**Background**

Toolrooms and jobbing shops with manual milling machines drill hole circles, mill flats and cut arcs on round work. They need a hand-driven rotary table with a removable three-jaw chuck. It must work standing on edge or lying flat.

**Goals**

- Turn work through any angle in the full circle, read to 15 seconds of arc or finer.
- Need no more than 50 N at the hand to turn the table against 60 N m of cutting torque.
- Stay put with off-centre work when the hand lets go. Locked, hold 150 N m.
- Let the table spin freely by hand for centring, without taking anything off.
- Carry 50 kg of work standing and 100 kg lying.
- Grip bars from 3 to 70 mm and discs up to 120 mm, with a 10 mm square chuck key turned with up to 80 N m.
- With the chuck off, offer a clamping face at least 180 mm across.

**Constraints**

- Volume: 1,500 a year.
- Machine tables have 12 mm T-slots and M10 bolts.
- Standing, the axis must lie 135 mm above the machine table, to match the users' tailstocks.
- Lying, the jaws may reach no more than 230 mm above the machine table, to leave room under the spindle.
- Mass with chuck: no more than 45 kg, for a two-person lift.
- The centre takes Morse 3 tooling. The clamping face takes the users' 12 mm T-slot nuts (ISO 299).
- The chuck mount follows the plain 160 mm pattern, so that other chucks fit: 130 mm register, three M8 on a 142 mm circle.
- Chips and coolant fall on it all day. The operator oils it by hand each shift.

**Design reasoning**

**What the loads ask**

Standing is the harder case for the spindle. Take 500 N of work centred at the jaw tips, 206 mm from the back, and a spindle bearing about 36 mm from the back. The overturning moment is 500 × 0.170 = 85 N m, and table and chuck add about 15 N m by their own weight. Longer work needs the tailstock. Lying, 1,000 N simply presses the table down. Cutting adds 60 N m about the axis while cranking.

The mass limit sets the table size. A 200 mm table with its chuck comes to 37.5 kg. Chuck and adapter are about 11 kg of that. Widened to 250 mm at the same height, the rest would be 26.5 × 1.25² = 41 kg and the whole 52 kg, so the table is 200 mm.

**One body, two machined faces**

The brief asks for two attitudes, not for angles between them. A tilting base would put a hinge and its lock between cutter and machine, and it would spend the 24 mm left under the height limit. Instead one iron body has a sole 135 mm below the axis and a flat back. Both faces carry a 12 mm keyway. The foot has slots for M10 bolts, the lug has one for use lying down, and two pockets in the back take strap clamps at the heel when it stands.

**A ring seat and one taper bearing**

Two bearings on a short spindle would have about 42 mm between the back of the bearing space and the table's underside. They would see 100 / 0.042 = 2.4 kN each and leave the rim unsupported under the cut. So the table runs on a flat ring from 84 to 100 mm radius. A 32008 taper roller bearing behind it takes radial load and lift. A self-locking M35 × 1.5 nut draws the table on to the ring. To stop tipping about the ring's inner edge the preload must exceed 100 / 0.084 = 1.2 kN.

The hardened centre sleeve joins all this. It carries the Morse 3 socket, the bearing, and a flange that centres the worm wheel.

**Ninety to one**

A single-start worm drives a 90-tooth wheel, 4 degrees a turn. The 69 mm dial then has 240 one-minute marks at 0.90 mm pitch, and a six-part vernier reads 10 seconds. A 40-tooth wheel would need 540 marks at 0.40 mm, with marks 0.3 mm wide, and 2.25 times the hand force.

Module 1.25 and a 17.5 mm worm give a lead angle of 4.1 degrees. The work cannot drive the worm back while tooth friction stays above 0.067. The wheel is ductile iron with throated teeth, which bear along a line. The worm is 42CrMo4, nitrided after cutting, which distorts the thread less than quenching.

The worm overhangs its sleeve, so the whole drive slides in from one side. At 60 N m the tooth force is 60 / 0.05625 = 1,067 N. Bending at the 14 mm relief is at most (462 N × 31 mm + 1,067 N × 8.75 mm) / 269 mm³ = 88 MPa. Two 51102 thrust bearings take the end load.

**Swinging the worm out**

A sliding worm housing would need guides and a gib. An eccentric sleeve needs one bore. It has 3 mm of throw and turns 90 degrees between two stop screws, one of which sets the backlash.

The throw starts 20 degrees toward the wheel, so the worm withdraws 3.8 mm and clears the throated rim by 0.4 mm. Starting square, it would withdraw only 3.0 mm and foul the rim's edge by 0.7 mm. A screw turned with a 6 mm hexagon key locks the sleeve.

**The handwheel and the machine table**

Lying, the worm axis is 49.8 mm above the machine table, and 48.0 mm when swung out. The handwheel's rim is therefore 95 mm across, clearing by 2.3 and 0.5 mm, and has room for a grip at 39 mm radius.

Tooth friction of 0.15 gives an efficiency of 0.305, so a grip there would need 60 / (90 × 0.305 × 0.039) = 56 N before bearing and seat friction. With those I estimate 65 to 90 N. Bringing 90 N down to 50 N needs a 70 mm radius, which would raise the worm and the table by about 31 mm, and the jaws to 237 mm, over the height limit. I keep the low table. Instead an arm, cast on the handwheel, carries the grip at 80 mm: 90 × 39 / 80 = 44 N, to be measured. Arm and grip weigh on the worm with about 0.12 N m. The seat's drag of about 11 N m takes 11 / (90 × 0.305) = 0.40 N m to overcome, so with balanced work the arm stays where it is left. With the worm swung out, it drops.

Off-centre work that pulls the same way takes up that drag. From 11 − 0.12 × 90 × 0.305 = 7.7 N m the arm can sink and turn the table, by up to 2 degrees in half a turn. At 0.15 friction each N m on the wheel holds the worm with 0.0136 N m, so the teeth hold the arm only above about 20 N m: (20 − 11) × 0.0136 = 0.12 N m. A counterweight of 0.12 / (9.81 × 0.08) = 0.15 kg, 80 mm out on the other side, would balance it.

In both attitudes the arm must hang over the machine table's edge. It turns 181 mm from the table's axis, so an edge no more than 156 mm from that axis leaves fingers 25 mm.

**Locking at the rim**

Two blocks hook into a groove in the table's edge and pull it on to its seat. A handle pulled with 100 N at 50 mm on an M8 bolt would give about 3.1 kN, and half reaches the rim. With friction of 0.12 on two faces, two clamps would hold 2 × 2 × 1,560 × 0.12 × 0.0985 = 74 N m, half of what is asked. So the bolts have sockets for a long 6 mm hexagon key, pulled at 120 mm: 74 × 120 / 50 = 178 N m.

Each bolt then pulls 7.5 kN. Its 6 mm neck sees 7,500 / 28.3 = 265 MPa, or about 370 MPa with the twist, so it is of 42CrMo4, hardened and tempered to yield above 750 MPa. The thread in the iron sees about 25 MPa of shear, and the blocks less than 80 MPa of bending.

**The chuck and its adapter**

Plain-back chucks are screwed on from behind, where the table gives no access. A 14 mm adapter plate takes the chuck's three M8 screws, centres in the table's 40 mm bore and is held by three M10 screws in T-nuts.

In the chuck, an 8-tooth bevel pinion turns a 48-tooth scroll with an 8 mm spiral. One turn of the key moves the jaws 1.33 mm. Jaws, scroll and pinions are 20MnCr5, case-hardened. A second set of three jaws steps the other way for discs.

**Making 1,500 a year**

- Body, table, handwheel, adapter, chuck body and cover are sand cast, then machined. The body has 1.5 degrees of draft and 2.5 mm of machining stock.
- The centre sleeve is turned, hardened and ground, with reliefs for the wheel and a soft thread.
- The worm wheel is turned from tube and its teeth are milled on five axes. That is slow; a hobber that can plunge would suit the same wheel.
- Rings, bolts and pins are turned from bar. So are the worm shaft, eccentric sleeve, scroll and pinions, before their threads, flats or teeth are cut. The sockets of the clamp bolts and lock screw are broached. Clamp blocks, keys and jaws are milled. The pointer and nameplate are cut from sheet, and the nameplate is to be etched with the warning to bolt the unit down before loading it.
- Bearings, standard screws, nuts, T-nuts, dowels, the handwheel's key and ball oilers are bought. So will be the long hexagon key that goes in the box.

**Order of assembly**

1. Press the oiler and the bearing's outer ring into the body, and set the inner ring in it from behind.
2. Fit the table's oiler and T-nuts. Screw sleeve and wheel to the table. Clock the teeth true within 0.01 mm, then ream and drive the dowel.
3. Lower the table in; fit thrust ring and nut.
4. Build worm, thrust bearings and nut into the eccentric. Slide it in swung out, then turn it into mesh.
5. Fit limit plate, stops, lock, collar, vernier, dial and handwheel.
6. Add pointer, nameplate, clamps and guide keys.
7. Build the chuck on its adapter and bolt it to the table.

**Check against the brief**

- Reading: met, 10 seconds against 15. Accuracy is coarser: 0.03 mm of total run-out at 56.25 mm radius is up to 110 seconds.
- Hand force of 50 N: not shown. To the estimated 44 N the arm's weight adds 0.12 / 0.08 = 1.5 N, and the seat under 100 kg up to (20 − 11) / (90 × 0.305 × 0.08) = 4 N. That leaves no margin, so it must be measured, and the arm lengthened if it takes more than 50 N.
- Staying put: missed by the sum with 8 to 20 N m of off-centre work, which the arm's weight can turn by up to 2 degrees unless the clamps are tight. With the arm balanced, met above 0.067 friction; under vibration the clamps must be tight. At 60 N m the load also turns the eccentric out of mesh with an estimated 1.1 to 1.7 N m. A crossbar on the lock screw would hold only about 2.1 N m. With 1.6 N m on its key, the screw presses with 1.0 kN and holds 2 × 1,000 × 0.12 × 0.0175 = 4.2 N m: to be tested. Left slacker, it may let the work swing loose, so a catch must be added that keeps the sleeve in mesh. Pulled like the clamps, with 12 N m, it would press with 7.5 kN and could pinch the worm, so it is turned by the key's short arm. Whether the squeezed sleeve still leaves the worm free must be tried.
- Holding 150 N m: met by the sum, 178 N m with 100 N on the key at each bolt, to be tested. The worm holds beside the clamps, but is sized for 60 N m.
- Free spinning: missed by the sum, to be tested. The worm clears the wheel by 0.4 mm, but lying under 100 kg, the nut's preload and the work drag on the seat with about (1,200 + 1,000) × 0.1 × 0.092 = 20 N m, or 200 N at the rim. Rollers would cost the seat's half of the clamps' hold: does the buyer accept the drag?
- 100 kg lying: met, about 0.3 MPa on the seat with the preload, where slow iron slideways take 2.5 MPa. 50 kg standing: to be tested with the nut's preload.
- Bars of 3 to 70 mm: met, 1.7 to 81 mm. Discs of 120 mm: met, with the reverse jaws opened 2 mm.
- 80 N m on the key: to be tested. Pinion roots are estimated at 405 MPa, and about 700 MPa with the notch effect, the jaws' lips at 430 MPa.
- Clamping face: met, 198 mm inside the edge's chamfer, with 180 mm asked. Axis height: met, 135 mm. Jaw height lying: met, 206 mm of 230 mm. Mass: met, 37.5 kg of 45 kg.
- Machine slots: met standing, where they lie 63 to 75 mm apart; the buyer has yet to give their spacing. Lying, the lug takes only one bolt, and straps on the flange's narrow rim must hold the rest: to be tested. If they slip, the flange must be given more lugs for bolts.
- Morse 3, T-slots and chuck mount: met, to the given sizes.
- Chips and coolant: to be tested. There are no seals, only the close seat and the oil. Oiling by hand: met, with one ball oiler for the worm and one for the seat and spindle bearing.

Two cautions go to the user. Standing or lying, the handwheel's arm must hang over the machine table's edge, or it strikes the table and can trap fingers. Standing unbolted, the unit tips at an estimated 11 degrees. With 50 kg in the jaws it falls over, so it must be bolted down before it is loaded, and the nameplate must say so.

The model that follows has no rollers under the table, no counterweight on the handwheel, no catch on the sleeve, no warning on the nameplate and no long key. The counterweight, the catch, the warning, the key and the buyer's answers on the drag and the slots' spacing hold up its release.

design.py (build123d, millimetres) builds the pieces and their assembly, and ends with product, the parts list, where each made piece names the folder of its shop programs. Its other words: bodies: what moves as one, the first standing still; joins: how the copies of a body hold; joints: a tree, each at 0 in the pose drawn; stops: copies that meet at the end of a range; couples: gears, screws, belts and cables; order: each copy with the way it comes from, and how far; show: about six seconds of the product at work; stands: false if it is held, hung or bolted down; mounted: what a wall, door or bench holds; beside: lies by the product; carries: the load of its use; yearly: how many are made in a year; spec: the ratings, loads, sizes and flows of such a product; tolerances: datums, sizes and fits that matter, by piece. Part 1 of 2:

FILE: design.py
"""Horizontal/vertical rotary table, 200 mm, 90:1, with a 160 mm three-jaw scroll chuck."""
from math import acos, atan, cos, degrees, hypot, pi, radians, sin, sqrt, tan

from build123d import *


# Threads, castings, fits
PITCH = {3: 0.5, 4: 0.7, 5: 0.8, 6: 1, 8: 1.25, 10: 1.5}
CAP_HEAD = {3: (5.5, 2.5), 4: (7, 3), 5: (8.5, 4), 6: (10, 5), 8: (13, 6), 10: (16, 8)}  # ISO 4762: head, key
CAP_HOLE = {3: (3.4, 6), 4: (4.5, 8), 6: (6.6, 11), 8: (9, 14), 10: (11, 18)}  # clearance hole, counterbore
DRILL_POINT, HSS_POINT, CENTRE_DEEP = 140, 118, 2
DRAFT, STOCK, BLEND = 1.5, 2.5, 3
RUN, SLIP, FITTED, TIGHT, END_PLAY = 0.04, 0.02, 0.01, 0.04, 0.05
EDGE = 0.5
TICK_W, TICK_DEEP = 0.3, 0.2

# Body: z runs from its back along the table's axis, y toward the lug
CENTRE_HEIGHT, WIDTH = 135, 204
FOOT_T, FOOT_Z, FOOT_RELIEF_R = 22, 99, 123
FOOT_SLOT_X, FOOT_SLOT_Z, FOOT_SLOT_L, FOOT_SLOT_W = 69, 87, 24, 11  # for M10 bolts
POCKET_X, POCKET_Y, POCKET_L, POCKET_W, POCKET_DEEP = 52, -108, 76, 26, 45  # they take strap clamps at the heel
FLANGE_R, FLANGE_T = 113, 11
LUG_W, LUG_TOP, LUG_SLOT_Y, LUG_PAD_W, LUG_PAD_T = 80, 130, 120, 25, 14
SEAT_Z, BLOCK_Z, FACE_Z, SEAT_R = 68, 75, 105, 103
CAVITY_R, FLOOR_T, BEARING_R, BEARING_Z, BEARING_SHOULDER_D = 84, 10, 44, 50, 61
RECESS_D, RECESS_Z, BEARING_T = 68, 45, 19  # taper roller bearing 32008
TROUGH_X, TROUGH_Y, TROUGH_R, TROUGH_LIP_Z, TROUGH_D, TROUGH_START, TROUGH_END = 29, -28, 62, 42, 28, 24, 18  # the worm's oil bath
OIL_R, OIL_D, OIL_DEEP = 91, 3, 1  # oil groove in the seat
BOSS_END, BOSS_Y, BOSS_R = 120, (-97, -37), 27.5
KEY_W, KEY_L, KEY_H, KEYWAY_DEEP, KEY_SEAT = 12, 20, 7, 3, 2.5  # for a machine's T-slot 12
KEY_Y, FOOT_KEY_Z, KEY_TAP = 92, (15, 62), (4, 9)
OILER_D, OILER_L, OILER_X = 6, 6, 90
POINTER_X, POINTER_Y, POINTER_Z, POINTER_L, POINTER_W, POINTER_T = 98.5, -8, 58.5, 27, 18, 1.5
POINTER_HOLES, POINTER_SLOT, POINTER_LINE, POINTER_TAP, POINTER_FLAT_END = 13, (7, 3.4), 5, (3, 6), 5
PLATE_ANGLE, PLATE_SPAN, PLATE_PIN_ANGLE, PLATE_Z, PLATE_W, PLATE_T = 134, 28, 12.5, 47, 25, 0.5
PLATE_HOLE, PLATE_PIN = 2.3, (2, 5)

# Table and centre sleeve
TABLE_D, GROOVE_D, GROOVE_Z = 200, 190, (77, 83)
SLOTS, SLOT_START = 6, 42
SLOT_W, SLOT_HEAD_W, SLOT_HEAD_H, SLOT_DEEP = 12, 20, 8, 20  # T-slot 12, ISO 299
TABLE_TICKS, TABLE_OILER_ANGLE, TABLE_OILER_Z = 360, 147, 95
GALLERY = 5.8, 73  # leads the oil on to the spindle bearing
SPINDLE_D, SPINDLE_Z, SPINDLE_THREAD = 40, (11, 101), (35, 1.5)
SPINDLE_FLANGE_D, SPINDLE_FLANGE_Z, SPINDLE_SCREW_R, SPINDLE_SCREW_Z, SPINDLE_TAP = 72, 52, 28, 58.5, (6, 12.5)
MORSE_D, MORSE_TAPER = 23.825, 0.0502  # Morse 3 socket
RING_D, RING_T = 67.5, 3  # it also shields the bearing

# Worm drive: z runs from the table's middle toward the handwheel
MODULE, TEETH, WORM_PD, PRESSURE_ANGLE, BACKLASH = 1.25, 90, 17.5, 20, 0.03
WHEEL_W, WHEEL_HUB_D, WHEEL_RECESS_D, WHEEL_SCREW_R, DOWEL, DOWEL_DEEP = 12, 108, 100, 43.5, (6, 20), 11
SLEEVE_Z = 47  # lying, the handwheel's rim clears the machine's table
ECCENTRIC, MESH_ANGLE, SWING = 3, 20, 90
SLEEVE_D, SLEEVE_ENDS, SLEEVE_FLANGE_D, SLEEVE_FLANGE_T = 35, (39, 138), 39, 3
WAIST_D, WAIST = 34, (86, 108)  # takes the oil and the lock screw's burr
STOP_X, STOP_W, STOP_FLAT, STOP_OFFSET, STOP_TAP, STOP_MOUTH = 76, 8, 9.5, 12.8, (6, 22), (8, 18)
WORM_L, NECK_D, SHOULDER_D, SHOULDER_Z, JOURNAL_D = 28, 14, 22, TROUGH_START + 1, 15
THRUST_D, THRUST_T, THRUST_WASHER_T, THRUST_BALL, THRUST_BALLS = 28, 9, 3.2, 4.762, 12  # thrust ball bearing 51102
SHAFT_PITCH, SHIM = 1, (12, 18, 1)
SHAFT_END_D, SHAFT_KEY, SHAFT_KEY_Z, SHAFT_TAP = 12, (16, 4), 167, (5, 11)
SHAFT_KEY_DEEP, HUB_KEY_DEEP = 2.5, 1.8  # DIN 6885
LIMIT_D, LIMIT_T, LIMIT_SCREW_R, LIMIT_SEAT, LIMIT_TAP = 54, 8, 22.8, 4.5, (3, 8)
COLLAR_L, COLLAR_SPIGOT_D, SET_SCREW = 13, 46, 5
DIAL_D, VERNIER_L, DIAL_L, DIAL_GAP = 69, 8, 24, 0.2
DIAL_SEAM, DIAL_SCREW_Z, DIAL_KNURL, KNURL_TEETH, DIAL_SCREW_ANGLE = 12, 17, 20, 192, 72
DIAL_TICKS, VERNIER_STEPS, VERNIER_ANGLE = 240, 6, 27
HANDWHEEL_Z, HANDWHEEL_D, HANDWHEEL_L, RIM_W, HUB_D, HUB_L = 157, 95, 34, 11, 36, 30
DISH_D, DISH_FLOOR_D, DISH_DEEP, HUB_NOSE_D = 62, 48, 8, 21
WASHER_D, WASHER_T, WASHER_BORE = 17, 3, 5.5
CRANK_R, CRANK_ANGLE, STUD = 80, 104, (6, 9)
ARM_START, ARM_W, ARM_RISE, PEG_R = 44, 24, 1, 39  # the arm hangs over the edge of the machine's table
GRIP_D, GRIP_ROOT_D, GRIP_L, GRIP_PIN_D, GRIP_HEAD_D, GRIP_HEAD_H, GRIP_PLAY = 16.5, 12, 60, 10, 13, 4, 0.4
PEG_D, PEG_L = 10.5, 20
DRIVER_SLOT = 1.2, 1.5

# Locks
LOCK_X, LOCK_THREAD, LOCK_L, LOCK_HEAD_D, LOCK_HEAD_H = 103, 8, 19, 12, 10
HEX_KEY = 6  # turns the lock screw and the clamp bolts
CLAMP_R, CLAMP_ANGLES = 108, (160, -20)
CLAMP_TURN = 102  # from free to where the bolt seats
CLAMP_W, CLAMP_H, CLAMP_BOSS_R, CLAMP_BOSS_Z, CLAMP_TAP = 24, 14.5, 121, 60, (8, 18)
CLAMP_LIP, CLAMP_THROAT, CLAMP_HEEL, CLAMP_BACK, CLAMP_RELIEF, CLAMP_HOLE = -11, -7, 8, 11, 1, 8.4  # from the bolt
REBATE_DEEP, REBATE_PLAY = 2, 0.1  # the heel stands in it, so that the block can't swivel
BOLT_L, BOLT_HEAD_D, BOLT_HEAD_H = 30, 12, 14

# Adapter and chuck: z runs from the chuck's back
ADAPTER_T, ADAPTER_BORE, ADAPTER_BOSS_H, ADAPTER_SCREW_R = 14, 26, 3.5, 90
CHUCK_D, CHUCK_H, CHUCK_BORE, CHUCK_ANGLE = 160, 62, 53, 30
REGISTER_D, REGISTER_DEEP, MOUNT_R, MOUNT_TAP, MOUNT_SEAT = 130, 4, 71, (8, 17), 8.3  # plain chuck 160
CHAMBER_D, CHAMBER_Z, CHUCK_HUB_D, CHUCK_HUB_Z = 127, 44.9, 72, 10
JAW_W, JAW_WEB, THROAT_W, JAW_FOOT_W, RIB_Z, JAW_SLOT_Z = 18, 10.4, 11, 18.4, (50, 57), 41.5
JAW_Z, JAW_NOSE_R, JAW_NOSE_W, JAW_RISERS, JAW_TREADS, LAND_W, LAND_H = 45, 13.5, 3, (58, 35), (69, 78, 87), 12.5, 0.4
UNDERCUT, NICK_W, NICK_DEEP, NICK_PITCH, NICKS = 2, 1.5, 1, 4.5, 6
JAW_TEETH, JAW_TOOTH_W, JAW_TOOTH_H = 7, 3.8, 3
SCROLL_D, SCROLL_PITCH, SPIRAL = 126, 8, (120, 1110)
SCROLL_TEETH, PINION_TEETH, BEVEL_ANGLE, BEVEL_START, BEVEL_PLAY, BEVEL_ROOT_R = 48, 8, 30, 42, 0.15, 1
PINION_ADDENDUM, SCROLL_ADDENDUM, PINION_DEDENDUM = 1.75, 2.35, 2.6
PINION_Z, PINION_D, PINION_HEAD, SQUARE, SQUARE_DEEP = 21.5, 25, (64, 79), 10, 11
PILOT_D, PILOT_START = 10, 29
PIN_R, PIN_D, PIN_L, PIN_HEAD, PIN_SUNK = 72, 4, 27, (6, 6), 1
COVER_T, COVER_SKIRT_D, COVER_NOTCH, COVER_SCREW_R, COVER_SINK, COVER_TAP = 5.5, 83, 12, 31.8, 9, (4, 8)
COVER_RIM_Z = 8.8  # clear of the pinions' teeth

# Worked out
SLOPE = tan(radians(DRAFT))
WHEEL_R, LEAD, FLANK_SLOPE = MODULE * TEETH / 2, pi * MODULE, tan(radians(PRESSURE_ANGLE))
THROW = ECCENTRIC * cos(radians(MESH_ANGLE)), ECCENTRIC * sin(radians(MESH_ANGLE))  # from here the worm swings clear of the wheel's throat
WORM_Y, WORM_Z = -WHEEL_R - WORM_PD / 2, SLEEVE_Z + THROW[0]
SLEEVE_Y, WHEEL_Z = WORM_Y - THROW[1], WORM_Z - WHEEL_W / 2
WORM_D, WORM_ROOT_D, WHEEL_D = WORM_PD + 2 * MODULE, WORM_PD - 2.5 * MODULE, 2 * WHEEL_R + 4 * MODULE
WORM_ROOT_W = LEAD / 2 + BACKLASH - 2.5 * MODULE * FLANK_SLOPE
WORM_PHASE = LEAD * ((CRANK_ANGLE - 90) / 360 - 0.5)
JOURNAL_Z, NUT_Z = SLEEVE_ENDS[0] - THRUST_T, SLEEVE_ENDS[1] + THRUST_T
SHIM_Z, SHAFT_END = HANDWHEEL_Z - SHIM[2], HANDWHEEL_Z + HUB_L - 0.5
SPINDLE_SHOULDER_Z = RECESS_Z - BEARING_T + 1  # clear of the ring, so that the nut preloads the bearing against the table's seat
REBATE_R = CLAMP_R + CLAMP_HEEL - REBATE_PLAY
COLLAR_Z = BOSS_END + LIMIT_T + DIAL_GAP
DIAL_Z = COLLAR_Z + COLLAR_L + VERNIER_L + DIAL_GAP
PLATE_R = TABLE_D / 2 + (SEAT_Z - PLATE_Z) * SLOPE
BEVEL_MODULE = SCROLL_D / SCROLL_TEETH
PINION_R = BEVEL_MODULE * PINION_TEETH / 2
PINION_ROOT_R = PINION_R - PINION_DEDENDUM
VEE_RISE = (PINION_R + (pi * BEVEL_MODULE / 2 + BEVEL_PLAY) / 2 / tan(radians(BEVEL_ANGLE))) / (SCROLL_D / 2)
SCROLL_BACK, PINION_GROOVE_D = PINION_Z + VEE_RISE * BEVEL_START, PINION_D - PIN_D - 0.4
JAW_CLOSES = JAW_NOSE_R - JAW_NOSE_W / 2 / tan(radians(60))
JAW_OPENS = SCROLL_PITCH * (SPIRAL[1] + 120) / 360  # beyond this the jaws leave the spiral, the third one first
SLEEVE_AXIS = Plane((0, SLEEVE_Y, SLEEVE_Z), x_dir=(0, 0, 1), z_dir=(-1, 0, 0))
POINTER_SEAT = Plane((-POINTER_X, POINTER_Y, POINTER_Z), x_dir=(0, 0, 1), z_dir=(-1, 0, 0))
SOLE, FLIP = Plane.XZ.offset(CENTRE_HEIGHT), Rot(180, 0, 0)
UNDERSIDE, DOWEL_PLACE = Pos(0, 0, SEAT_Z) * FLIP, Pos(0, WHEEL_SCREW_R)
UP, DOWN = (Align.CENTER, Align.CENTER, Align.MIN), (Align.CENTER, Align.CENTER, Align.MAX)
CUT = Mode.SUBTRACT


def polar(r, angle):
    return r * cos(radians(angle)), r * sin(radians(angle))


def radial(r, angle, z):
    """A place on a cylinder, with its z pointing outward."""
    return Rot(0, 0, angle) * Pos(r, 0, z) * Rot(0, 90, 0)


def ring_of(r, count, start=0):
    return [Rot(0, 0, start + 360 * k / count) * Pos(r, 0) for k in range(count)]


def half_section(*corners):
    """The section of a turned piece, from corners (diameter, z) or (diameter, z, chamfer); a negative chamfer is a radius."""
    with BuildSketch(Plane.XZ) as section:
        Polygon(*[(d / 2, z) for d, z, *_ in corners], align=None)
        for d, z, size in (c for c in corners if len(c) == 3):
            corner = section.vertices().sort_by_distance((d / 2, z, 0))[0]
            chamfer(corner, size) if size > 0 else fillet(corner, -size)
    return section.sketch


def rod(d, z0, z1, mode=Mode.ADD):
    with Locations((0, 0, z0)):
        Cylinder(d / 2, z1 - z0, align=UP, mode=mode)


def slab(xs, ys, zs, mode=Mode.ADD):
    with Locations((xs[0], ys[0], zs[0])):
        Box(xs[1] - xs[0], ys[1] - ys[0], zs[1] - zs[0], align=Align.MIN, mode=mode)


def point_length(d, point=DRILL_POINT):
    return d / 2 / tan(radians(point / 2))


def tap_drill(d, depth):
    return round(d - PITCH[d], 1), depth + 3 * PITCH[d]


def drilled(d, depth, point=DRILL_POINT):
    rod(d, -depth, 0, CUT)
    with Locations((0, 0, -depth)):
        Cone(0, d / 2, point_length(d, point), align=DOWN, mode=CUT)


def tapped(d, depth):
    drilled(*tap_drill(d, depth))
    rod(d, -depth, 0, CUT)


def counterbored(d, depth):
    CounterBoreHole(CAP_HOLE[d][0] / 2, CAP_HOLE[d][1] / 2, depth)


def stud(d, length):
    """Corners of a threaded end under a shoulder at z = 0, with its relief."""
    relief_d, relief_l = d - 1.6 * PITCH[d], 2 * PITCH[d]
    return (0, -length), (d, -length, 0.8 * PITCH[d]), (d, -relief_l), (relief_d, -relief_l), (relief_d, 0)


def gear(teeth, pitch_r, tip_r, root_r, angle):
    """An involute pinion's outline with fully rounded roots, and a tooth on +x."""
    base_r = pitch_r * cos(radians(angle))

    def half(r):
        roll = acos(base_r / r)
        return degrees(pi / 2 / teeth + tan(radians(angle)) - radians(angle) - tan(roll) + roll)

    with BuildLine() as tooth:
        for side in (-1, 1):
            ThreePointArc(*[polar(r, side * half(r)) for r in (base_r, pitch_r, tip_r)])
        RadiusArc(polar(tip_r, -half(tip_r)), polar(tip_r, half(tip_r)), -tip_r)
        ThreePointArc(polar(base_r, half(base_r)), polar(root_r, 180 / teeth), polar(base_r, 360 / teeth - half(base_r)))
    return Face(Wire([edge.rotate(Axis.Z, 360 * k / teeth) for k in range(teeth) for edge in tooth.edges()]))


def scale_marks(count):
    """Angle and length of each tick of a full circle; fives and tens are longer."""
    return [(360 * k / count, 3.5 + 1.5 * (k % 5 == 0) + 1.5 * (k % 10 == 0)) for k in range(count)]


def vernier_marks():
    step = (2 - 1 / VERNIER_STEPS) * 360 / DIAL_TICKS
    return [(k * step, -5 if k % 3 == 0 else -3.5) for k in range(-VERNIER_STEPS, VERNIER_STEPS + 1)]


def knurl_marks():
    return [(360 * k / KNURL_TEETH, DIAL_L - DIAL_KNURL) for k in range(KNURL_TEETH)]


def engrave(d, z, marks):
    vee = Face(Wire.make_polygon([(d / 2 - TICK_DEEP, 0, z), (d / 2 + TICK_DEEP, -TICK_W, z), (d / 2 + TICK_DEEP, TICK_W, z)]))
    add([Solid.extrude(vee.rotate(Axis.Z, angle), (0, 0, length)) for angle, length in marks], mode=CUT)


def drafted_block(xs, ys, top, rounded=()):
    """A part of the casting that rises from the parting, where its sizes hold."""
    with BuildPart() as block:
        slab(xs, ys, (-STOCK, top))
        draft(block.faces().filter_by(Axis.Z, reverse=True), Plane.XY.offset(-STOCK), DRAFT)
        if rounded:
            fillet([block.edges().group_by(Axis.Z)[-1].sort_by(Axis.Y)[k] for k in rounded], BOSS_R)
    return block.part


def worm_housing():
    """The foot, the block above it and the boss of the worm."""
    sides, sole = (-WIDTH / 2, WIDTH / 2), -CENTRE_HEIGHT - STOCK - FOOT_Z * SLOPE
    with BuildPart() as housing:
        add(drafted_block(sides, (sole, BOSS_Y[1]), BLOCK_Z, rounded=[-1]))
        add(drafted_block(sides, (sole, FOOT_T + FOOT_Z * SLOPE - CENTRE_HEIGHT), FOOT_Z + STOCK))
        fillet(housing.edges().filter_by(Axis.X).sort_by_distance((0, FOOT_T - CENTRE_HEIGHT, BLOCK_Z))[0], BLEND)
        fillet([e for e in housing.edges() if abs(e.center().X) > CAVITY_R and 0 < e.center().Z < FOOT_Z and e.center().Y > -CENTRE_HEIGHT], 2)
        add(drafted_block((-BOSS_END - STOCK - BLOCK_Z * SLOPE, -CAVITY_R), BOSS_Y, BLOCK_Z, rounded=[0, -1]))
    return housing.part


def clamp_bosses():
    """They lean out over the flange's rim, to carry the whole heel of each block."""
    with BuildPart() as bosses:
        with BuildSketch(Plane.XY.offset(-STOCK)) as plan:
            Circle(TABLE_D / 2 + SEAT_Z * SLOPE)
            Rectangle(2 * CLAMP_BOSS_R, CLAMP_W + 4, rotation=CLAMP_ANGLES[0])
            fillet(plan.vertices(), BLEND + 1)
        extrude(amount=SEAT_Z + 2 * STOCK, taper=DRAFT)
        revolve(half_section((2 * FLANGE_R - 12, -STOCK), (3 * FLANGE_R, -STOCK), (3 * FLANGE_R, CLAMP_BOSS_Z), (2 * CLAMP_BOSS_R, CLAMP_BOSS_Z)), Axis.Z, mode=CUT)
    return bosses.part


def gear_cavity():
    """With the room for the table, less the trough round the worm."""
    seat = SEAT_Z + STOCK
    with BuildPart() as trough:
        add(drafted_block((-CAVITY_R, TROUGH_X), (-OIL_R, TROUGH_Y), seat))
        revolve(half_section((0, TROUGH_LIP_Z), (2 * TROUGH_R, TROUGH_LIP_Z, -2), (2 * TROUGH_R + 2, seat), (0, seat)), Axis.Z, mode=CUT)
    with BuildPart() as cavity:
        revolve(half_section((2 * BEARING_R + 3, FLOOR_T, -4), (2 * CAVITY_R - 4, FLOOR_T, -4), (2 * CAVITY_R, seat), (TABLE_D + 1, seat),
                             (TABLE_D + 2, BLOCK_Z), (2 * FOOT_RELIEF_R - 1, BLOCK_Z, -BLEND), (2 * FOOT_RELIEF_R + 1, FOOT_Z + STOCK),
                             (0, FOOT_Z + STOCK), (0, BEARING_Z), (2 * BEARING_R, BEARING_Z, -2)), Axis.Z)
        add(trough.part, mode=CUT)
        fillet(cavity.edges().filter_by(GeomType.LINE).group_by(Axis.Z)[0], 1.5)
    return cavity.part


def back_pockets():
    with BuildPart() as pockets:
        with BuildSketch(Plane.XY.offset(-STOCK)), Locations((-POCKET_X, POCKET_Y), (POCKET_X, POCKET_Y)):
            RectangleRounded(POCKET_L, POCKET_W, 2 * BLEND)
        with BuildSketch(Plane.XY.offset(-STOCK)):
            Circle(RECESS_D / 2 - STOCK)
        extrude(amount=POCKET_DEEP, taper=DRAFT)
        fillet(pockets.edges().group_by(Axis.Z)[-1], BLEND)
    return pockets.part


def body_casting():
    with BuildPart() as casting:
        with BuildSketch(Plane.XY.offset(-STOCK)) as flange:
            Circle(FLANGE_R)
            Rectangle(LUG_W, LUG_TOP, align=(Align.CENTER, Align.MIN))
            fillet(flange.vertices().group_by(Axis.Y)[-2], 20)
            fillet(flange.vertices().group_by(Axis.Y)[-1], 4)
        extrude(amount=FLANGE_T + STOCK, taper=DRAFT)
        fillet(casting.edges().group_by(Axis.Z)[-1], 2)
        revolve(half_section((0, 0), (TABLE_D + 18, 0), (TABLE_D + 18, FLANGE_T), (TABLE_D + 2 * (SEAT_Z - FLANGE_T) * SLOPE, FLANGE_T, -5),
                             (TABLE_D - 2 * STOCK * SLOPE, SEAT_Z + STOCK), (0, SEAT_Z + STOCK)), Axis.Z)  # drum
        with BuildSketch(Plane.XY.offset(-STOCK)) as pad, Locations((0, LUG_TOP)):
            Rectangle(LUG_PAD_W, LUG_TOP - LUG_SLOT_Y + LUG_PAD_W / 2, align=(Align.CENTER, Align.MAX))
            fillet(pad.vertices().group_by(Axis.Y)[0], LUG_PAD_W / 2 - 0.5)
        extrude(amount=LUG_PAD_T + 2 * STOCK, taper=DRAFT)
        add(worm_housing())
        fillet([casting.edges().sort_by_distance((-TABLE_D / 2, y, SLEEVE_Z / 2))[0] for y in BOSS_Y], BLEND)
        add(clamp_bosses())
        add([gear_cavity(), back_pockets()], mode=CUT)
    return casting.part


def clamp_pad():
    with BuildSketch() as pad, Locations((CLAMP_R + 3, 0)):
        RectangleRounded(CLAMP_W + 2, CLAMP_W + 10, 10.5)
    return pad.sketch


def make_body():
    far = 150
    with BuildPart() as body:
        add(body_casting())
        slab((-BOSS_END, far), (-CENTRE_HEIGHT, far), (0, FOOT_Z), Mode.INTERSECT)
        rod(2 * SEAT_R, SEAT_Z, FOOT_Z, CUT)
        for a in CLAMP_ANGLES:
            extrude(Pos(0, 0, SEAT_Z) * Rot(0, 0, a) * clamp_pad(), CLAMP_H, mode=CUT)
            with Locations(Rot(0, 0, a)):
                slab((REBATE_R, far), (-CLAMP_W / 2 - 2, CLAMP_W / 2 + 2), (SEAT_Z - REBATE_DEEP, SEAT_Z), CUT)
                with Locations((CLAMP_R, 0, SEAT_Z)):
                    tapped(*CLAMP_TAP)
        slab((-LUG_W / 2, LUG_W / 2), (LUG_SLOT_Y - LUG_PAD_W / 2, far), (LUG_PAD_T, FOOT_Z), CUT)
        rod(BEARING_SHOULDER_D, 0, BEARING_Z, CUT)
        rod(RECESS_D - SLIP, 0, RECESS_Z, CUT)
        Cone(RECESS_D / 2 + 1, RECESS_D / 2 - 1, 2, align=UP, mode=CUT)
        with Locations((0, 0, SEAT_Z - OIL_DEEP + OIL_D / 2)):
            Torus(OIL_R, OIL_D / 2, mode=CUT)
        slab((-KEY_W / 2, KEY_W / 2), (-far, far), (0, KEYWAY_DEEP), CUT)
        slab((-KEY_W / 2, KEY_W / 2), (-far, KEYWAY_DEEP - CENTRE_HEIGHT), (0, FOOT_Z), CUT)
        with BuildSketch(), Locations((0, LUG_TOP)):
            SlotCenterToCenter(2 * (LUG_TOP - LUG_SLOT_Y), KEY_W, rotation=90)
        extrude(amount=LUG_PAD_T, mode=CUT)
        with BuildSketch(SOLE), Locations((-FOOT_SLOT_X, FOOT_SLOT_Z), (FOOT_SLOT_X, FOOT_SLOT_Z)):
            SlotOverall(FOOT_SLOT_L, FOOT_SLOT_W)
        extrude(amount=-FOOT_T - 2, mode=CUT)
        with Locations(*key_seats(), *[SOLE.location * Pos(0, z, -KEYWAY_DEEP) for z in FOOT_KEY_Z]):
            tapped(*KEY_TAP)
        with Locations(SLEEVE_AXIS):
            rod(SLEEVE_D, TROUGH_START, BOSS_END, CUT)
            rod(TROUGH_D, -TROUGH_END, TROUGH_START, CUT)
            with Locations((0, 0, BOSS_END)), PolarLocations(LIMIT_SCREW_R, 4, 45):
                tapped(*LIMIT_TAP)
        with Locations((-LOCK_X, SLEEVE_Y)):
            rod(LOCK_THREAD, SLEEVE_Z, BLOCK_Z, CUT)
        with Locations((-OILER_X, SLEEVE_Y, BLOCK_Z)):
            drilled(OILER_D, OILER_L + 1)
            drilled(OIL_D, BLOCK_Z - SLEEVE_Z)
        with Locations(*stop_holes()):
            drilled(*STOP_MOUTH)
            with Locations((0, 0, -STOP_MOUTH[1])):
                tapped(*STOP_TAP)
        with BuildSketch(Plane.YZ.offset(-POINTER_X)), Locations(((POINTER_FLAT_END - POINTER_L) / 2, POINTER_Z - POINTER_W / 2 - EDGE + 10)):
            SlotCenterToCenter(POINTER_L + POINTER_FLAT_END, 20)
        extrude(amount=-STOCK, mode=CUT)
        with Locations(*pointer_holes()):
            tapped(*POINTER_TAP)
        with Locations(*[Rot(0, 0, PLATE_ANGLE) * Pos(0, 0, PLATE_Z) * p for p in plate_holes()]):
            drilled(PLATE_PIN[0], PLATE_PIN[1] + 1.5)
    return body.part


def key_seats():
    return [Pos(0, y, KEYWAY_DEEP) * Rot(180, 0, 90) for y in (-KEY_Y, KEY_Y)]


def stop_holes():
    return [Pos(-STOP_X, SLEEVE_Y + side * STOP_OFFSET) * Rot(180, 0, 0) for side in (1, -1)]


def pointer_holes():
    return [POINTER_SEAT.location * Pos(0, side * POINTER_HOLES / 2) for side in (-1, 1)]


def plate_holes():
    return [radial(PLATE_R + PLATE_T, side * PLATE_PIN_ANGLE, 0) for side in (-1, 1)]


def make_guide_key():
    with BuildPart() as key:
        Box(KEY_L, KEY_W - SLIP, KEY_H, align=UP)
        chamfer(key.edges().filter_by(Axis.Z), 1)
        with Locations((0, 0, KEY_H)):
            counterbored(KEY_TAP[0], KEY_H - KEY_SEAT)
    return key.part


def make_pointer():
    with BuildPart() as pointer:
        with BuildSketch():
            RectangleRounded(POINTER_W, POINTER_L, 1)
            with GridLocations(0, POINTER_HOLES, 1, 2):
                SlotOverall(*POINTER_SLOT, rotation=90, mode=CUT)
        extrude(amount=POINTER_T)
        slab((POINTER_W / 2 - POINTER_LINE, POINTER_W / 2), (-TICK_W / 2, TICK_W / 2), (POINTER_T - 0.3, POINTER_T), CUT)
    return pointer.part


def make_nameplate():
    with BuildPart() as plate:
        with BuildSketch(Plane.XZ.rotated((0, 0, -PLATE_SPAN / 2))), Locations((PLATE_R + PLATE_T / 2, 0)):
            Rectangle(PLATE_T, PLATE_W)
        revolve(axis=Axis.Z, revolution_arc=PLATE_SPAN)
        with Locations(*plate_holes()):
            Hole(PLATE_HOLE / 2, 2)
    return plate.part


def table_section():
    low, high = GROOVE_Z
    return half_section((SPINDLE_D, SEAT_Z, 1), (TABLE_D, SEAT_Z), (TABLE_D, low), (GROOVE_D, low), (GROOVE_D, high),
                        (TABLE_D, high), (TABLE_D, FACE_Z, 0.8), (SPINDLE_D, FACE_Z, EDGE))


def sleeve_screws():
    return ring_of(SPINDLE_SCREW_R, 4, 15)


def wheel_screws():
    return ring_of(WHEEL_SCREW_R, 4, 45)


def oil_drops():
    """Over the seat's groove, and over the rollers of the spindle bearing."""
    return [Pos(*polar(r, TABLE_OILER_ANGLE)) for r in (OIL_R, SPINDLE_SCREW_R)]


def make_table():
    with BuildPart() as table:
        revolve(table_section(), Axis.Z)
        for width, height in ((SLOT_W, SLOT_DEEP), (SLOT_HEAD_W, SLOT_HEAD_H)):
            with BuildSketch(Plane.XY.offset(FACE_Z - SLOT_DEEP)), PolarLocations(TABLE_D / 2, SLOTS):
                SlotCenterToCenter(TABLE_D - 2 * SLOT_START, width)
            extrude(amount=height, mode=CUT)
        with Locations(*sleeve_screws(), *wheel_screws()), Locations(UNDERSIDE):
            tapped(*SPINDLE_TAP)
        with Locations(DOWEL_PLACE * UNDERSIDE):
            drilled(DOWEL[0] - FITTED, DOWEL_DEEP)
        with Locations(radial(TABLE_D / 2, TABLE_OILER_ANGLE, TABLE_OILER_Z)):
            drilled(OILER_D, OILER_L + 1)
            drilled(*GALLERY, HSS_POINT)
        with Locations(*oil_drops()), Locations(UNDERSIDE):
            drilled(OIL_D, TABLE_OILER_Z - SEAT_Z)
        engrave(TABLE_D, SEAT_Z, scale_marks(TABLE_TICKS))
    return table.part


def wheel_section():
    front = WHEEL_Z + WHEEL_W
    with BuildSketch(Plane.XZ) as throat, Locations((-WORM_Y, WORM_Z)):
        Circle(WORM_PD / 2 - MODULE)
    return half_section((WHEEL_RECESS_D, WHEEL_Z, EDGE), (WHEEL_D, WHEEL_Z), (WHEEL_D, front), (WHEEL_HUB_D, front), (WHEEL_HUB_D, SEAT_Z, EDGE),
                        (SPINDLE_FLANGE_D, SEAT_Z, EDGE), (SPINDLE_FLANGE_D, SPINDLE_FLANGE_Z), (WHEEL_RECESS_D, SPINDLE_FLANGE_Z)) - throat.sketch


def wheel_flank(z, u, side):
    """The point of a flank that the worm's thread touches, z off the wheel's middle and u from the worm's axis."""
    r = hypot(u, z)
    thread = MODULE / 2 * atan(z / u) + side * (LEAD / 4 - (r - WORM_PD / 2) * FLANK_SLOPE)
    touch = (u - WORM_PD / 2) / (MODULE / 2 * z / r**2 + side * FLANK_SLOPE * u / r)
    return Vector(-WORM_Y - u, touch).rotate(Axis.Z, degrees((thread - touch) / WHEEL_R))


def make_worm_wheel():
    with BuildPart() as gap:
        for z in [k * (WHEEL_W + 1) / 6 for k in range(-3, 4)]:
            root = sqrt((WORM_PD / 2 + 1.25 * MODULE) ** 2 - z**2)
            tip = max(sqrt((WORM_PD / 2 - MODULE) ** 2 - z**2), -WORM_Y - WHEEL_D / 2)
            left, right = [[wheel_flank(z, u, side) for u in (root, (root + tip) / 2, tip)] for side in (-1, 1)]
            with BuildSketch(Plane.XY.offset(WORM_Z + z)):
                with BuildLine():
                    ThreePointArc(*left)
                    Line(left[2], right[2])
                    ThreePointArc(*right[::-1])
                    ThreePointArc(right[0], (left[0] + right[0]) / 2 - Vector(0.12 * MODULE, 0), left[0])
                make_face()
        loft()
    with BuildPart() as wheel:
        revolve(wheel_section(), Axis.Z)
        with Locations(*wheel_screws()), Locations(Pos(0, 0, SPINDLE_FLANGE_Z) * FLIP):
            counterbored(SPINDLE_TAP[0], SPINDLE_SCREW_Z - SPINDLE_FLANGE_Z)
        with Locations(DOWEL_PLACE):  # drilled and reamed on into the table, once the teeth are clocked true to the spindle within 0.01
            rod(DOWEL[0] - FITTED, SPINDLE_FLANGE_Z, SEAT_Z, CUT)
        with PolarLocations(0, TEETH, -90):
            add(gap.part, mode=CUT)
    return wheel.part


def make_centre_sleeve():
    (back, nose), thread_d, flange = SPINDLE_Z, SPINDLE_THREAD[0], SPINDLE_FLANGE_D - FITTED
    with BuildPart() as sleeve:
        revolve(half_section((MORSE_D - MORSE_TAPER * (nose - back), back), (thread_d, back, 1.2), (thread_d, SPINDLE_SHOULDER_Z), (SPINDLE_D, SPINDLE_SHOULDER_Z, 1),
                             (SPINDLE_D, SPINDLE_FLANGE_Z), (flange, SPINDLE_FLANGE_Z, EDGE), (flange, SEAT_Z, EDGE),
                             (SPINDLE_D - FITTED, SEAT_Z), (SPINDLE_D - FITTED, nose, 1), (MORSE_D, nose)), Axis.Z)
        for z in (SPINDLE_FLANGE_Z - 2, SEAT_Z):  # grinding reliefs
            add(Pos(0, 0, z) * flat_ring(SPINDLE_D - 1, SPINDLE_D + 1, 2), mode=CUT)
        with Locations(*sleeve_screws()), Locations(Pos(0, 0, SPINDLE_FLANGE_Z) * FLIP):
            counterbored(SPINDLE_TAP[0], SPINDLE_SCREW_Z - SPINDLE_FLANGE_Z)
        with Locations(oil_drops()[1]):
            rod(OIL_D, SPINDLE_FLANGE_Z, SEAT_Z, CUT)
    return sleeve.part


def flat_ring(bore, d, t):
    with BuildPart() as ring:
        rod(d, 0, t)
        Hole(bore / 2)
    return ring.part


def make_thrust_ring():
    return flat_ring(SPINDLE_THREAD[0] + 0.3, RING_D, RING_T)


def worm_section():
    return half_section((0, -WORM_L / 2), (WORM_D, -WORM_L / 2, 2), (WORM_D, WORM_L / 2), (NECK_D, WORM_L / 2), (NECK_D, SHOULDER_Z), (SHOULDER_D, SHOULDER_Z),
                        (SHOULDER_D, JOURNAL_Z), (NECK_D, JOURNAL_Z), (NECK_D, JOURNAL_Z + 1), (JOURNAL_D - SLIP, JOURNAL_Z + 1), (JOURNAL_D - SLIP, NUT_Z - 2),
                        (JOURNAL_D, NUT_Z - 2), (JOURNAL_D, SHIM_Z, EDGE),
                        (SHAFT_END_D - SLIP, SHIM_Z), (SHAFT_END_D - SLIP, SHAFT_END, EDGE), (0, SHAFT_END))


def make_worm_shaft():
    mouth_d = WORM_D + 0.5
    mouth_w = WORM_ROOT_W + (mouth_d - WORM_ROOT_D) * FLANK_SLOPE
    gap = half_section((WORM_ROOT_D, -WORM_ROOT_W / 2), (mouth_d, -mouth_w / 2), (mouth_d, mouth_w / 2), (WORM_ROOT_D, WORM_ROOT_W / 2))
    one_turn = sweep(gap, Helix(LEAD, LEAD, WORM_PD / 2), is_frenet=True)
    with BuildPart() as shaft:
        revolve(worm_section(), Axis.Z)
        for k in range(-4, 5):
            add(Pos(0, 0, WORM_PHASE + k * LEAD) * one_turn, mode=CUT)
        with BuildSketch(Plane.YZ.offset(SHAFT_END_D / 2 - SHAFT_KEY_DEEP)), Locations((0, SHAFT_KEY_Z)):
            SlotOverall(*SHAFT_KEY, rotation=90)
        extrude(amount=SHAFT_KEY_DEEP, mode=CUT)
        with Locations((0, 0, SHAFT_END)):
            tapped(*SHAFT_TAP)
    return shaft.part


def sleeve_section():
    d, (inner, outer), flange_top = SLEEVE_D - SLIP, SLEEVE_ENDS, BOSS_END + SLEEVE_FLANGE_T
    return half_section((0, inner), (d, inner, 1), (d, WAIST[0]), (WAIST_D, WAIST[0]), (WAIST_D, WAIST[1]), (d, WAIST[1]),
                        (d, BOSS_END - 3), (WAIST_D, BOSS_END - 3), (WAIST_D, BOSS_END),
                        (SLEEVE_FLANGE_D, BOSS_END), (SLEEVE_FLANGE_D, flange_top), (d, flange_top), (d, outer, EDGE), (0, outer))


def make_eccentric_sleeve():
    r, notch = SLEEVE_D / 2, (STOP_X - STOP_W / 2, STOP_X + STOP_W / 2)
    with BuildPart() as sleeve:
        revolve(sleeve_section(), Axis.Z)
        with Locations(THROW):
            rod(JOURNAL_D, *SLEEVE_ENDS, CUT)
        slab((r - OIL_DEEP, r), (-r, r), (SLEEVE_ENDS[0], OILER_X), CUT)  # leads oil on to the worm's trough
        slab((-r, -STOP_FLAT), (-r, r), notch, CUT)  # meets the upper stop screw, which sets the mesh
        slab((-r, r), (-r, -STOP_FLAT), notch, CUT)  # meets the lower one when swung out
        with Locations(radial(r, 0, OILER_X)):
            drilled(OIL_D, r - ECCENTRIC)
    return sleeve.part


def limit_section(foot=0):
    recess_d, recess_h, bore = SLEEVE_FLANGE_D + 0.4, SLEEVE_FLANGE_T + FITTED, SLEEVE_D + 1
    return half_section((recess_d, foot), (LIMIT_D, foot), (LIMIT_D, LIMIT_T, EDGE), (bore, LIMIT_T), (bore, recess_h), (recess_d, recess_h))


def make_limit_plate():  # its foot is ground until the sleeve's flange just turns
    with BuildPart() as plate:
        revolve(limit_section(), Axis.Z)
        with Locations((0, 0, LIMIT_T)), PolarLocations(LIMIT_SCREW_R, 4, 45):
            counterbored(LIMIT_TAP[0], LIMIT_T - LIMIT_SEAT)
    return plate.part


def make_engagement_collar():
    with BuildPart() as collar:
        rod(LIMIT_D, 0, COLLAR_L)
        chamfer(collar.edges().sort_by(Axis.Z)[0], EDGE)
        with Locations((ECCENTRIC, 0)):
            rod(COLLAR_SPIGOT_D - RUN, COLLAR_L, COLLAR_L + VERNIER_L)
        Hole(SLEEVE_D / 2)
        with Locations(radial(0, 180, COLLAR_L / 2)):
            rod(SET_SCREW, 0, LIMIT_D, CUT)
    return collar.part


def vernier_section():
    return half_section((COLLAR_SPIGOT_D, 0, EDGE), (DIAL_D, 0, EDGE), (DIAL_D, VERNIER_L), (COLLAR_SPIGOT_D, VERNIER_L))


def make_vernier_ring():
    with BuildPart() as ring:
        revolve(vernier_section(), Axis.Z)
        with Locations(radial(0, 180, VERNIER_L / 2)):
            rod(SET_SCREW, 0, DIAL_D, CUT)
        engrave(DIAL_D, VERNIER_L, vernier_marks())
    return ring.part


def dial_section():
    return half_section((HUB_D, 0), (DIAL_D, 0), (DIAL_D, DIAL_SEAM), (DIAL_D - 1, DIAL_SEAM), (DIAL_D - 1, DIAL_SEAM + 1), (DIAL_D, DIAL_SEAM + 1),
                        (DIAL_D, DIAL_L, EDGE), (HUB_D, DIAL_L, EDGE))


def make_dial():
    with BuildPart() as dial:
        revolve(dial_section(), Axis.Z)
        with Locations(radial(0, DIAL_SCREW_ANGLE, DIAL_SCREW_Z)):
            rod(SET_SCREW, 0, DIAL_D, CUT)
        engrave(DIAL_D, 0, scale_marks(DIAL_TICKS))
        engrave(DIAL_D, DIAL_KNURL, knurl_marks())
    return dial.part


def handwheel_section():
    shoulder, rim, floor = DIAL_Z + DIAL_L - HANDWHEEL_Z, HANDWHEEL_L - RIM_W, HANDWHEEL_L - DISH_DEEP
    return half_section((SHAFT_END_D, 0, EDGE), (HUB_D - RUN, 0, EDGE), (HUB_D - RUN, shoulder), (DISH_D - 4, shoulder), (DISH_D + 4, rim),
                        (HANDWHEEL_D, rim, -1.5), (HANDWHEEL_D, HANDWHEEL_L, -1.5), (DISH_D, HANDWHEEL_L), (DISH_FLOOR_D, floor, -4),
                        (HUB_NOSE_D + 8, floor, -4), (HUB_NOSE_D, HUB_L), (SHAFT_END_D, HUB_L))


def make_handwheel():
    with BuildPart() as wheel:
        revolve(handwheel_section(), Axis.Z)
        with BuildSketch(Plane.XY.offset(HANDWHEEL_L - RIM_W + ARM_RISE)), Locations(((ARM_START + CRANK_R) / 2, 0)):
            SlotCenterToCenter(CRANK_R - ARM_START, ARM_W)
        extrude(amount=RIM_W)
        slab((0, SHAFT_END_D / 2 + HUB_KEY_DEEP), (-SHAFT_KEY[1] / 2, SHAFT_KEY[1] / 2), (0, HUB_L), CUT)
        with Locations((CRANK_R, 0), (-PEG_R, 0)):
            Hole(STUD[0] / 2)
    return wheel.part


def make_end_washer():
    with BuildPart() as washer:
        revolve(half_section((WASHER_BORE, 0), (WASHER_D, 0), (WASHER_D, 1), (10, WASHER_T), (WASHER_BORE, WASHER_T)), Axis.Z)
    return washer.part


def make_grip():
    with BuildPart() as grip:
        revolve(half_section((GRIP_PIN_D, 0), (GRIP_ROOT_D, 0), (GRIP_D, GRIP_L / 2, -200), (GRIP_D, GRIP_L, -1), (GRIP_PIN_D, GRIP_L)), Axis.Z)
    return grip.part


def driver_slot(top):
    with Locations((0, 0, top)):
        Box(DRIVER_SLOT[0], GRIP_D, DRIVER_SLOT[1], align=DOWN, mode=CUT)


def grip_spindle_section():
    d, head = GRIP_PIN_D - 0.1, GRIP_L + GRIP_PLAY
    return half_section(*stud(*STUD), (d, 0), (d, head), (GRIP_HEAD_D, head), (GRIP_HEAD_D, head + GRIP_HEAD_H, -3.5), (0, head + GRIP_HEAD_H))


def make_grip_spindle():
    with BuildPart() as spindle:
        revolve(grip_spindle_section(), Axis.Z)
        driver_slot(GRIP_L + GRIP_PLAY + GRIP_HEAD_H)
        with Locations((0, 0, -STUD[1])):
            Cone(CENTRE_DEEP * tan(radians(30)), 0, CENTRE_DEEP, align=UP, mode=CUT)
    return spindle.part


def make_peg():
    with BuildPart() as peg:
        revolve(half_section(*stud(*STUD), (PEG_D, 0), (PEG_D, PEG_L, -1), (0, PEG_L)), Axis.Z)
    return peg.part


def screw_section(d, length, head_d, head_h):
    return half_section(*stud(d, length), (head_d, 0), (head_d, head_h, EDGE), (0, head_h))


def make_lock_screw():
    with BuildPart() as screw:
        revolve(screw_section(LOCK_THREAD, LOCK_L, LOCK_HEAD_D, LOCK_HEAD_H), Axis.Z)
        hex_socket(HEX_KEY, LOCK_HEAD_H)
    return screw.part


def make_clamp_block():
    lip = GROOVE_Z[0] - SEAT_Z
    with BuildPart() as block:
        with BuildSketch(Plane.XZ) as side:
            Polygon((CLAMP_LIP, lip), (CLAMP_THROAT, lip), (CLAMP_THROAT, CLAMP_RELIEF), (CLAMP_HEEL, CLAMP_RELIEF), (CLAMP_HEEL, -REBATE_DEEP),
                    (CLAMP_BACK, -REBATE_DEEP), (CLAMP_BACK, CLAMP_H), (CLAMP_LIP, CLAMP_H), align=None)
        extrude(amount=CLAMP_W / 2, both=True)
        fillet(block.edges().filter_by(Axis.Z).group_by(Axis.X)[-1], 1.5)
        Hole(CLAMP_HOLE / 2)
    return block.part


def make_clamp_bolt():
    with BuildPart() as bolt:
        revolve(screw_section(CLAMP_TAP[0], BOLT_L, BOLT_HEAD_D, BOLT_HEAD_H), Axis.Z)
        hex_socket(HEX_KEY, BOLT_HEAD_H)
    return bolt.part


def adapter_section():
    top = ADAPTER_T + REGISTER_DEEP - 0.5
    return half_section((ADAPTER_BORE, -ADAPTER_BOSS_H), (SPINDLE_D - SLIP, -ADAPTER_BOSS_H, EDGE), (SPINDLE_D - SLIP, 0), (TABLE_D, 0, EDGE),
                        (TABLE_D, ADAPTER_T, 0.8), (REGISTER_D - FITTED, ADAPTER_T), (REGISTER_D - FITTED, top, EDGE), (ADAPTER_BORE, top, EDGE))


def make_adapter_plate():
    with BuildPart() as plate:
        revolve(adapter_section(), Axis.Z)
        with PolarLocations(ADAPTER_SCREW_R, 3):
            Hole(CAP_HOLE[10][0] / 2)
        with PolarLocations(MOUNT_R, 3, CHUCK_ANGLE), Locations(Rot(180, 0, 0)):
            counterbored(MOUNT_TAP[0], MOUNT_SEAT)
    return plate.part


def chuck_section():
    return half_section((CHUCK_BORE, CHUCK_HUB_Z), (CHUCK_HUB_D - RUN, CHUCK_HUB_Z), (CHUCK_HUB_D - RUN, CHAMBER_Z), (CHAMBER_D, CHAMBER_Z),
                        (CHAMBER_D, REGISTER_DEEP), (REGISTER_D, REGISTER_DEEP), (REGISTER_D, 0, EDGE), (CHUCK_D, 0, EDGE),
                        (CHUCK_D, CHUCK_H, 0.8), (CHUCK_BORE, CHUCK_H, 0.8))


def pin_places():
    """Each retaining pin lies half in its pinion's groove."""
    return [p * Pos(0, PINION_D / 2) * Rot(180, 0, 0) for p in ring_of(PIN_R, 3, 60)]


def make_chuck_body():
    with BuildPart() as body:
        revolve(chuck_section(), Axis.Z)
        with PolarLocations(0, 3):
            for width, zs in ((JAW_W, (RIB_Z[1], CHUCK_H)), (THROAT_W, RIB_Z), (JAW_FOOT_W, (JAW_SLOT_Z, RIB_Z[0]))):
                slab((0, CHUCK_D / 2), (-width / 2, width / 2), zs, CUT)
            with Locations(radial(0, 60, PINION_Z)):
                rod(PILOT_D, 0, BEVEL_START, CUT)
                rod(PINION_D, BEVEL_START, CHUCK_D / 2 + 1, CUT)
            with Locations(Pos(MOUNT_R, 0) * Rot(180, 0, 0)):
                tapped(*MOUNT_TAP)
            with Locations(Pos(COVER_SCREW_R, 0, CHUCK_HUB_Z) * Rot(180, 0, 0)):
                tapped(*COVER_TAP)
        with Locations(*pin_places()):
            tapped(PIN_HEAD[0], PIN_HEAD[1] + 3)
            rod(PIN_D + 0.1, -PIN_SUNK - PIN_L, 0, CUT)
    return body.part


def spiral_r(angle):
    """Radius of the middle of the scroll's ridge."""
    return CHUCK_HUB_D / 2 + SCROLL_PITCH * angle / 360


def spiral(start, end, shift=0):
    with BuildLine() as line:
        for a in range(start, end, 45):
            ThreePointArc(*[polar(spiral_r(a + b) + shift, a + b) for b in (0, 22.5, 45)])
    return line.wire()

def ridge(half):
    """The spiral ridge with its round ends."""
    with BuildSketch() as outline:
        with BuildLine():
            add([spiral(*SPIRAL, -half), spiral(*SPIRAL, half)])
            for a, way in zip(SPIRAL, (-90, 90)):
                r = spiral_r(a)
                ThreePointArc(polar(r - half, a), Vector(polar(r, a)) + Vector(polar(half, a + way)), polar(r + half, a))
        make_face()
    return outline.sketch


def scroll_section(top, back=SCROLL_BACK):
    rise = (PINION_R - SCROLL_ADDENDUM) / (SCROLL_D / 2)
    return half_section((CHUCK_HUB_D, back), (2 * BEVEL_START, back), (2 * BEVEL_START, PINION_Z + rise * BEVEL_START),
                        (SCROLL_D, PINION_Z + rise * SCROLL_D / 2), (SCROLL_D, top), (CHUCK_HUB_D + 1, top),
                        (CHUCK_HUB_D + 1, JAW_SLOT_Z), (CHUCK_HUB_D, JAW_SLOT_Z - 1))


def make_scroll():
    root_line = Plane((0, 0, PINION_Z), x_dir=(0, 1, 0), z_dir=(1, 0, VEE_RISE))
    deep = 2.4 * BEVEL_MODULE
    half = deep * sqrt(1 + VEE_RISE**2) * tan(radians(BEVEL_ANGLE))
    with BuildPart() as gap:
        for r in (BEVEL_START - 1, SCROLL_D / 2 + 2):
            size = r / (SCROLL_D / 2)
            with BuildSketch(root_line.offset(r)) as vee:
                Polygon((0, 0), (-half * size, -deep * size), (half * size, -deep * size), align=None)
                fillet(vee.vertices().sort_by(Axis.Y)[-1], BEVEL_ROOT_R)
        loft(ruled=True)
    with BuildPart() as scroll:
        revolve(scroll_section(JAW_SLOT_Z), Axis.Z)
        with PolarLocations(0, SCROLL_TEETH):
            add(gap.part, mode=CUT)
        extrude(Pos(0, 0, JAW_SLOT_Z) * ridge(SCROLL_PITCH / 4), CHAMBER_Z - END_PLAY - JAW_SLOT_Z, dir=(0, 0, 1))
    return scroll.part


def pinion_section(cone_r):
    d, (inner, outer), half = PINION_D - RUN, PINION_HEAD, PIN_D / 2 + END_PLAY
    taper = 4 * cone_r / SCROLL_D
    return half_section((0, PILOT_START), (PILOT_D - RUN, PILOT_START, EDGE), (PILOT_D - RUN, BEVEL_START), (taper * BEVEL_START, BEVEL_START),
                        (taper * inner, inner), (d, inner), (d, PIN_R - half), (PINION_GROOVE_D, PIN_R - half), (PINION_GROOVE_D, PIN_R + half), (d, PIN_R + half),
                        (d, outer, 1), (0, outer))


def pinion_teeth():
    """Their section at the scroll's rim; it shrinks toward the chuck's axis."""
    return gear(PINION_TEETH, PINION_R, PINION_R + PINION_ADDENDUM, PINION_ROOT_R, BEVEL_ANGLE)


def make_pinion():
    sections = [Pos(0, 0, z) * pinion_teeth().scale(2 * z / SCROLL_D) for z in (BEVEL_START, PINION_HEAD[0])]
    with BuildPart() as pinion:
        revolve(pinion_section(PINION_ROOT_R - 0.2), Axis.Z)
        loft(sections, ruled=True)
        with Locations((0, 0, PINION_HEAD[1])):
            drilled(SQUARE + 0.2, SQUARE_DEEP + 2)
            Cone(0, 0.75 * SQUARE, 0.75 * SQUARE, align=DOWN, mode=CUT)
            Box(SQUARE, SQUARE, SQUARE_DEEP, align=DOWN, mode=CUT)  # for a 10 mm chuck key
    return pinion.part


def pin_section():
    d, head = PIN_HEAD
    return half_section((0, -PIN_L), (PIN_D, -PIN_L, EDGE), (PIN_D, -head), (d, -head, EDGE), (d, 0), (0, 0))


def make_retaining_pin():
    with BuildPart() as pin:
        revolve(pin_section(), Axis.Z)
        driver_slot(0)
    return pin.part


def cover_section():
    back, top = CHUCK_HUB_Z - COVER_T, SCROLL_BACK - END_PLAY
    return half_section((CHUCK_BORE, back), (CHAMBER_D - 0.2, back, EDGE), (CHAMBER_D - 0.2, COVER_RIM_Z, EDGE), (COVER_SKIRT_D, COVER_RIM_Z),
                        (COVER_SKIRT_D, top, EDGE), (CHUCK_HUB_D + 1, top, EDGE), (CHUCK_HUB_D + 1, CHUCK_HUB_Z), (CHUCK_BORE, CHUCK_HUB_Z))


def make_chuck_cover():  # its skirt holds the scroll forward
    with BuildPart() as cover:
        revolve(cover_section(), Axis.Z)
        with PolarLocations(0, 3, 60):
            slab((0, BEVEL_START), (-COVER_NOTCH / 2, COVER_NOTCH / 2), (PINION_Z - COVER_NOTCH / 2, CHAMBER_Z), CUT)
        with Locations(Pos(0, 0, CHUCK_HUB_Z - COVER_T) * Rot(180, 0, 0)), PolarLocations(COVER_SCREW_R, 3):
            CounterSinkHole(CAP_HOLE[COVER_TAP[0]][0] / 2, COVER_SINK / 2, COVER_T, 90)
    return cover.part


def jaw_plan(stock=0):
    """The nose is bevelled at 120 degrees, so that the three jaws close on a small bar."""
    half, nose = (JAW_W - RUN) / 2 + stock, JAW_NOSE_R - stock
    side = (nose, (nose - JAW_CLOSES) * sqrt(3)), (JAW_CLOSES + half / sqrt(3), half), (CHUCK_D, half)
    with BuildSketch() as plan:
        Polygon(*[(x, -y) for x, y in side], *side[::-1], align=None)
        Circle(CHUCK_D / 2, mode=Mode.INTERSECT)
    return plan.sketch


def jaw_flanks(number, away=0):
    """Three points on the hollow and on the round flank of each tooth, curved to clear the spiral's largest and smallest turn."""
    def arc(x, r):
        return [(x - r + sqrt(r**2 - (y - SCROLL_PITCH / 2 / pi) ** 2), y) for y in (-JAW_W / 2 - 3, 0, JAW_W / 2 + 3)]

    middles, half = [spiral_r(120 * (number - 1)) + (k - 1.5) * SCROLL_PITCH for k in range(JAW_TEETH)], JAW_TOOTH_W / 2 + away
    return [(arc(x - half, SCROLL_D / 2 - away), arc(x + half, CHUCK_HUB_D / 2 + away)) for x in middles]


def jaw_steps(way):
    """Radius, floor and top of each step. They rise toward the nose (way 1) or, on a reverse jaw, away from it (-1)."""
    return [(r, tread + LAND_H, top) for r, tread, top in zip(JAW_RISERS[::way], JAW_TREADS, JAW_TREADS[1:])]
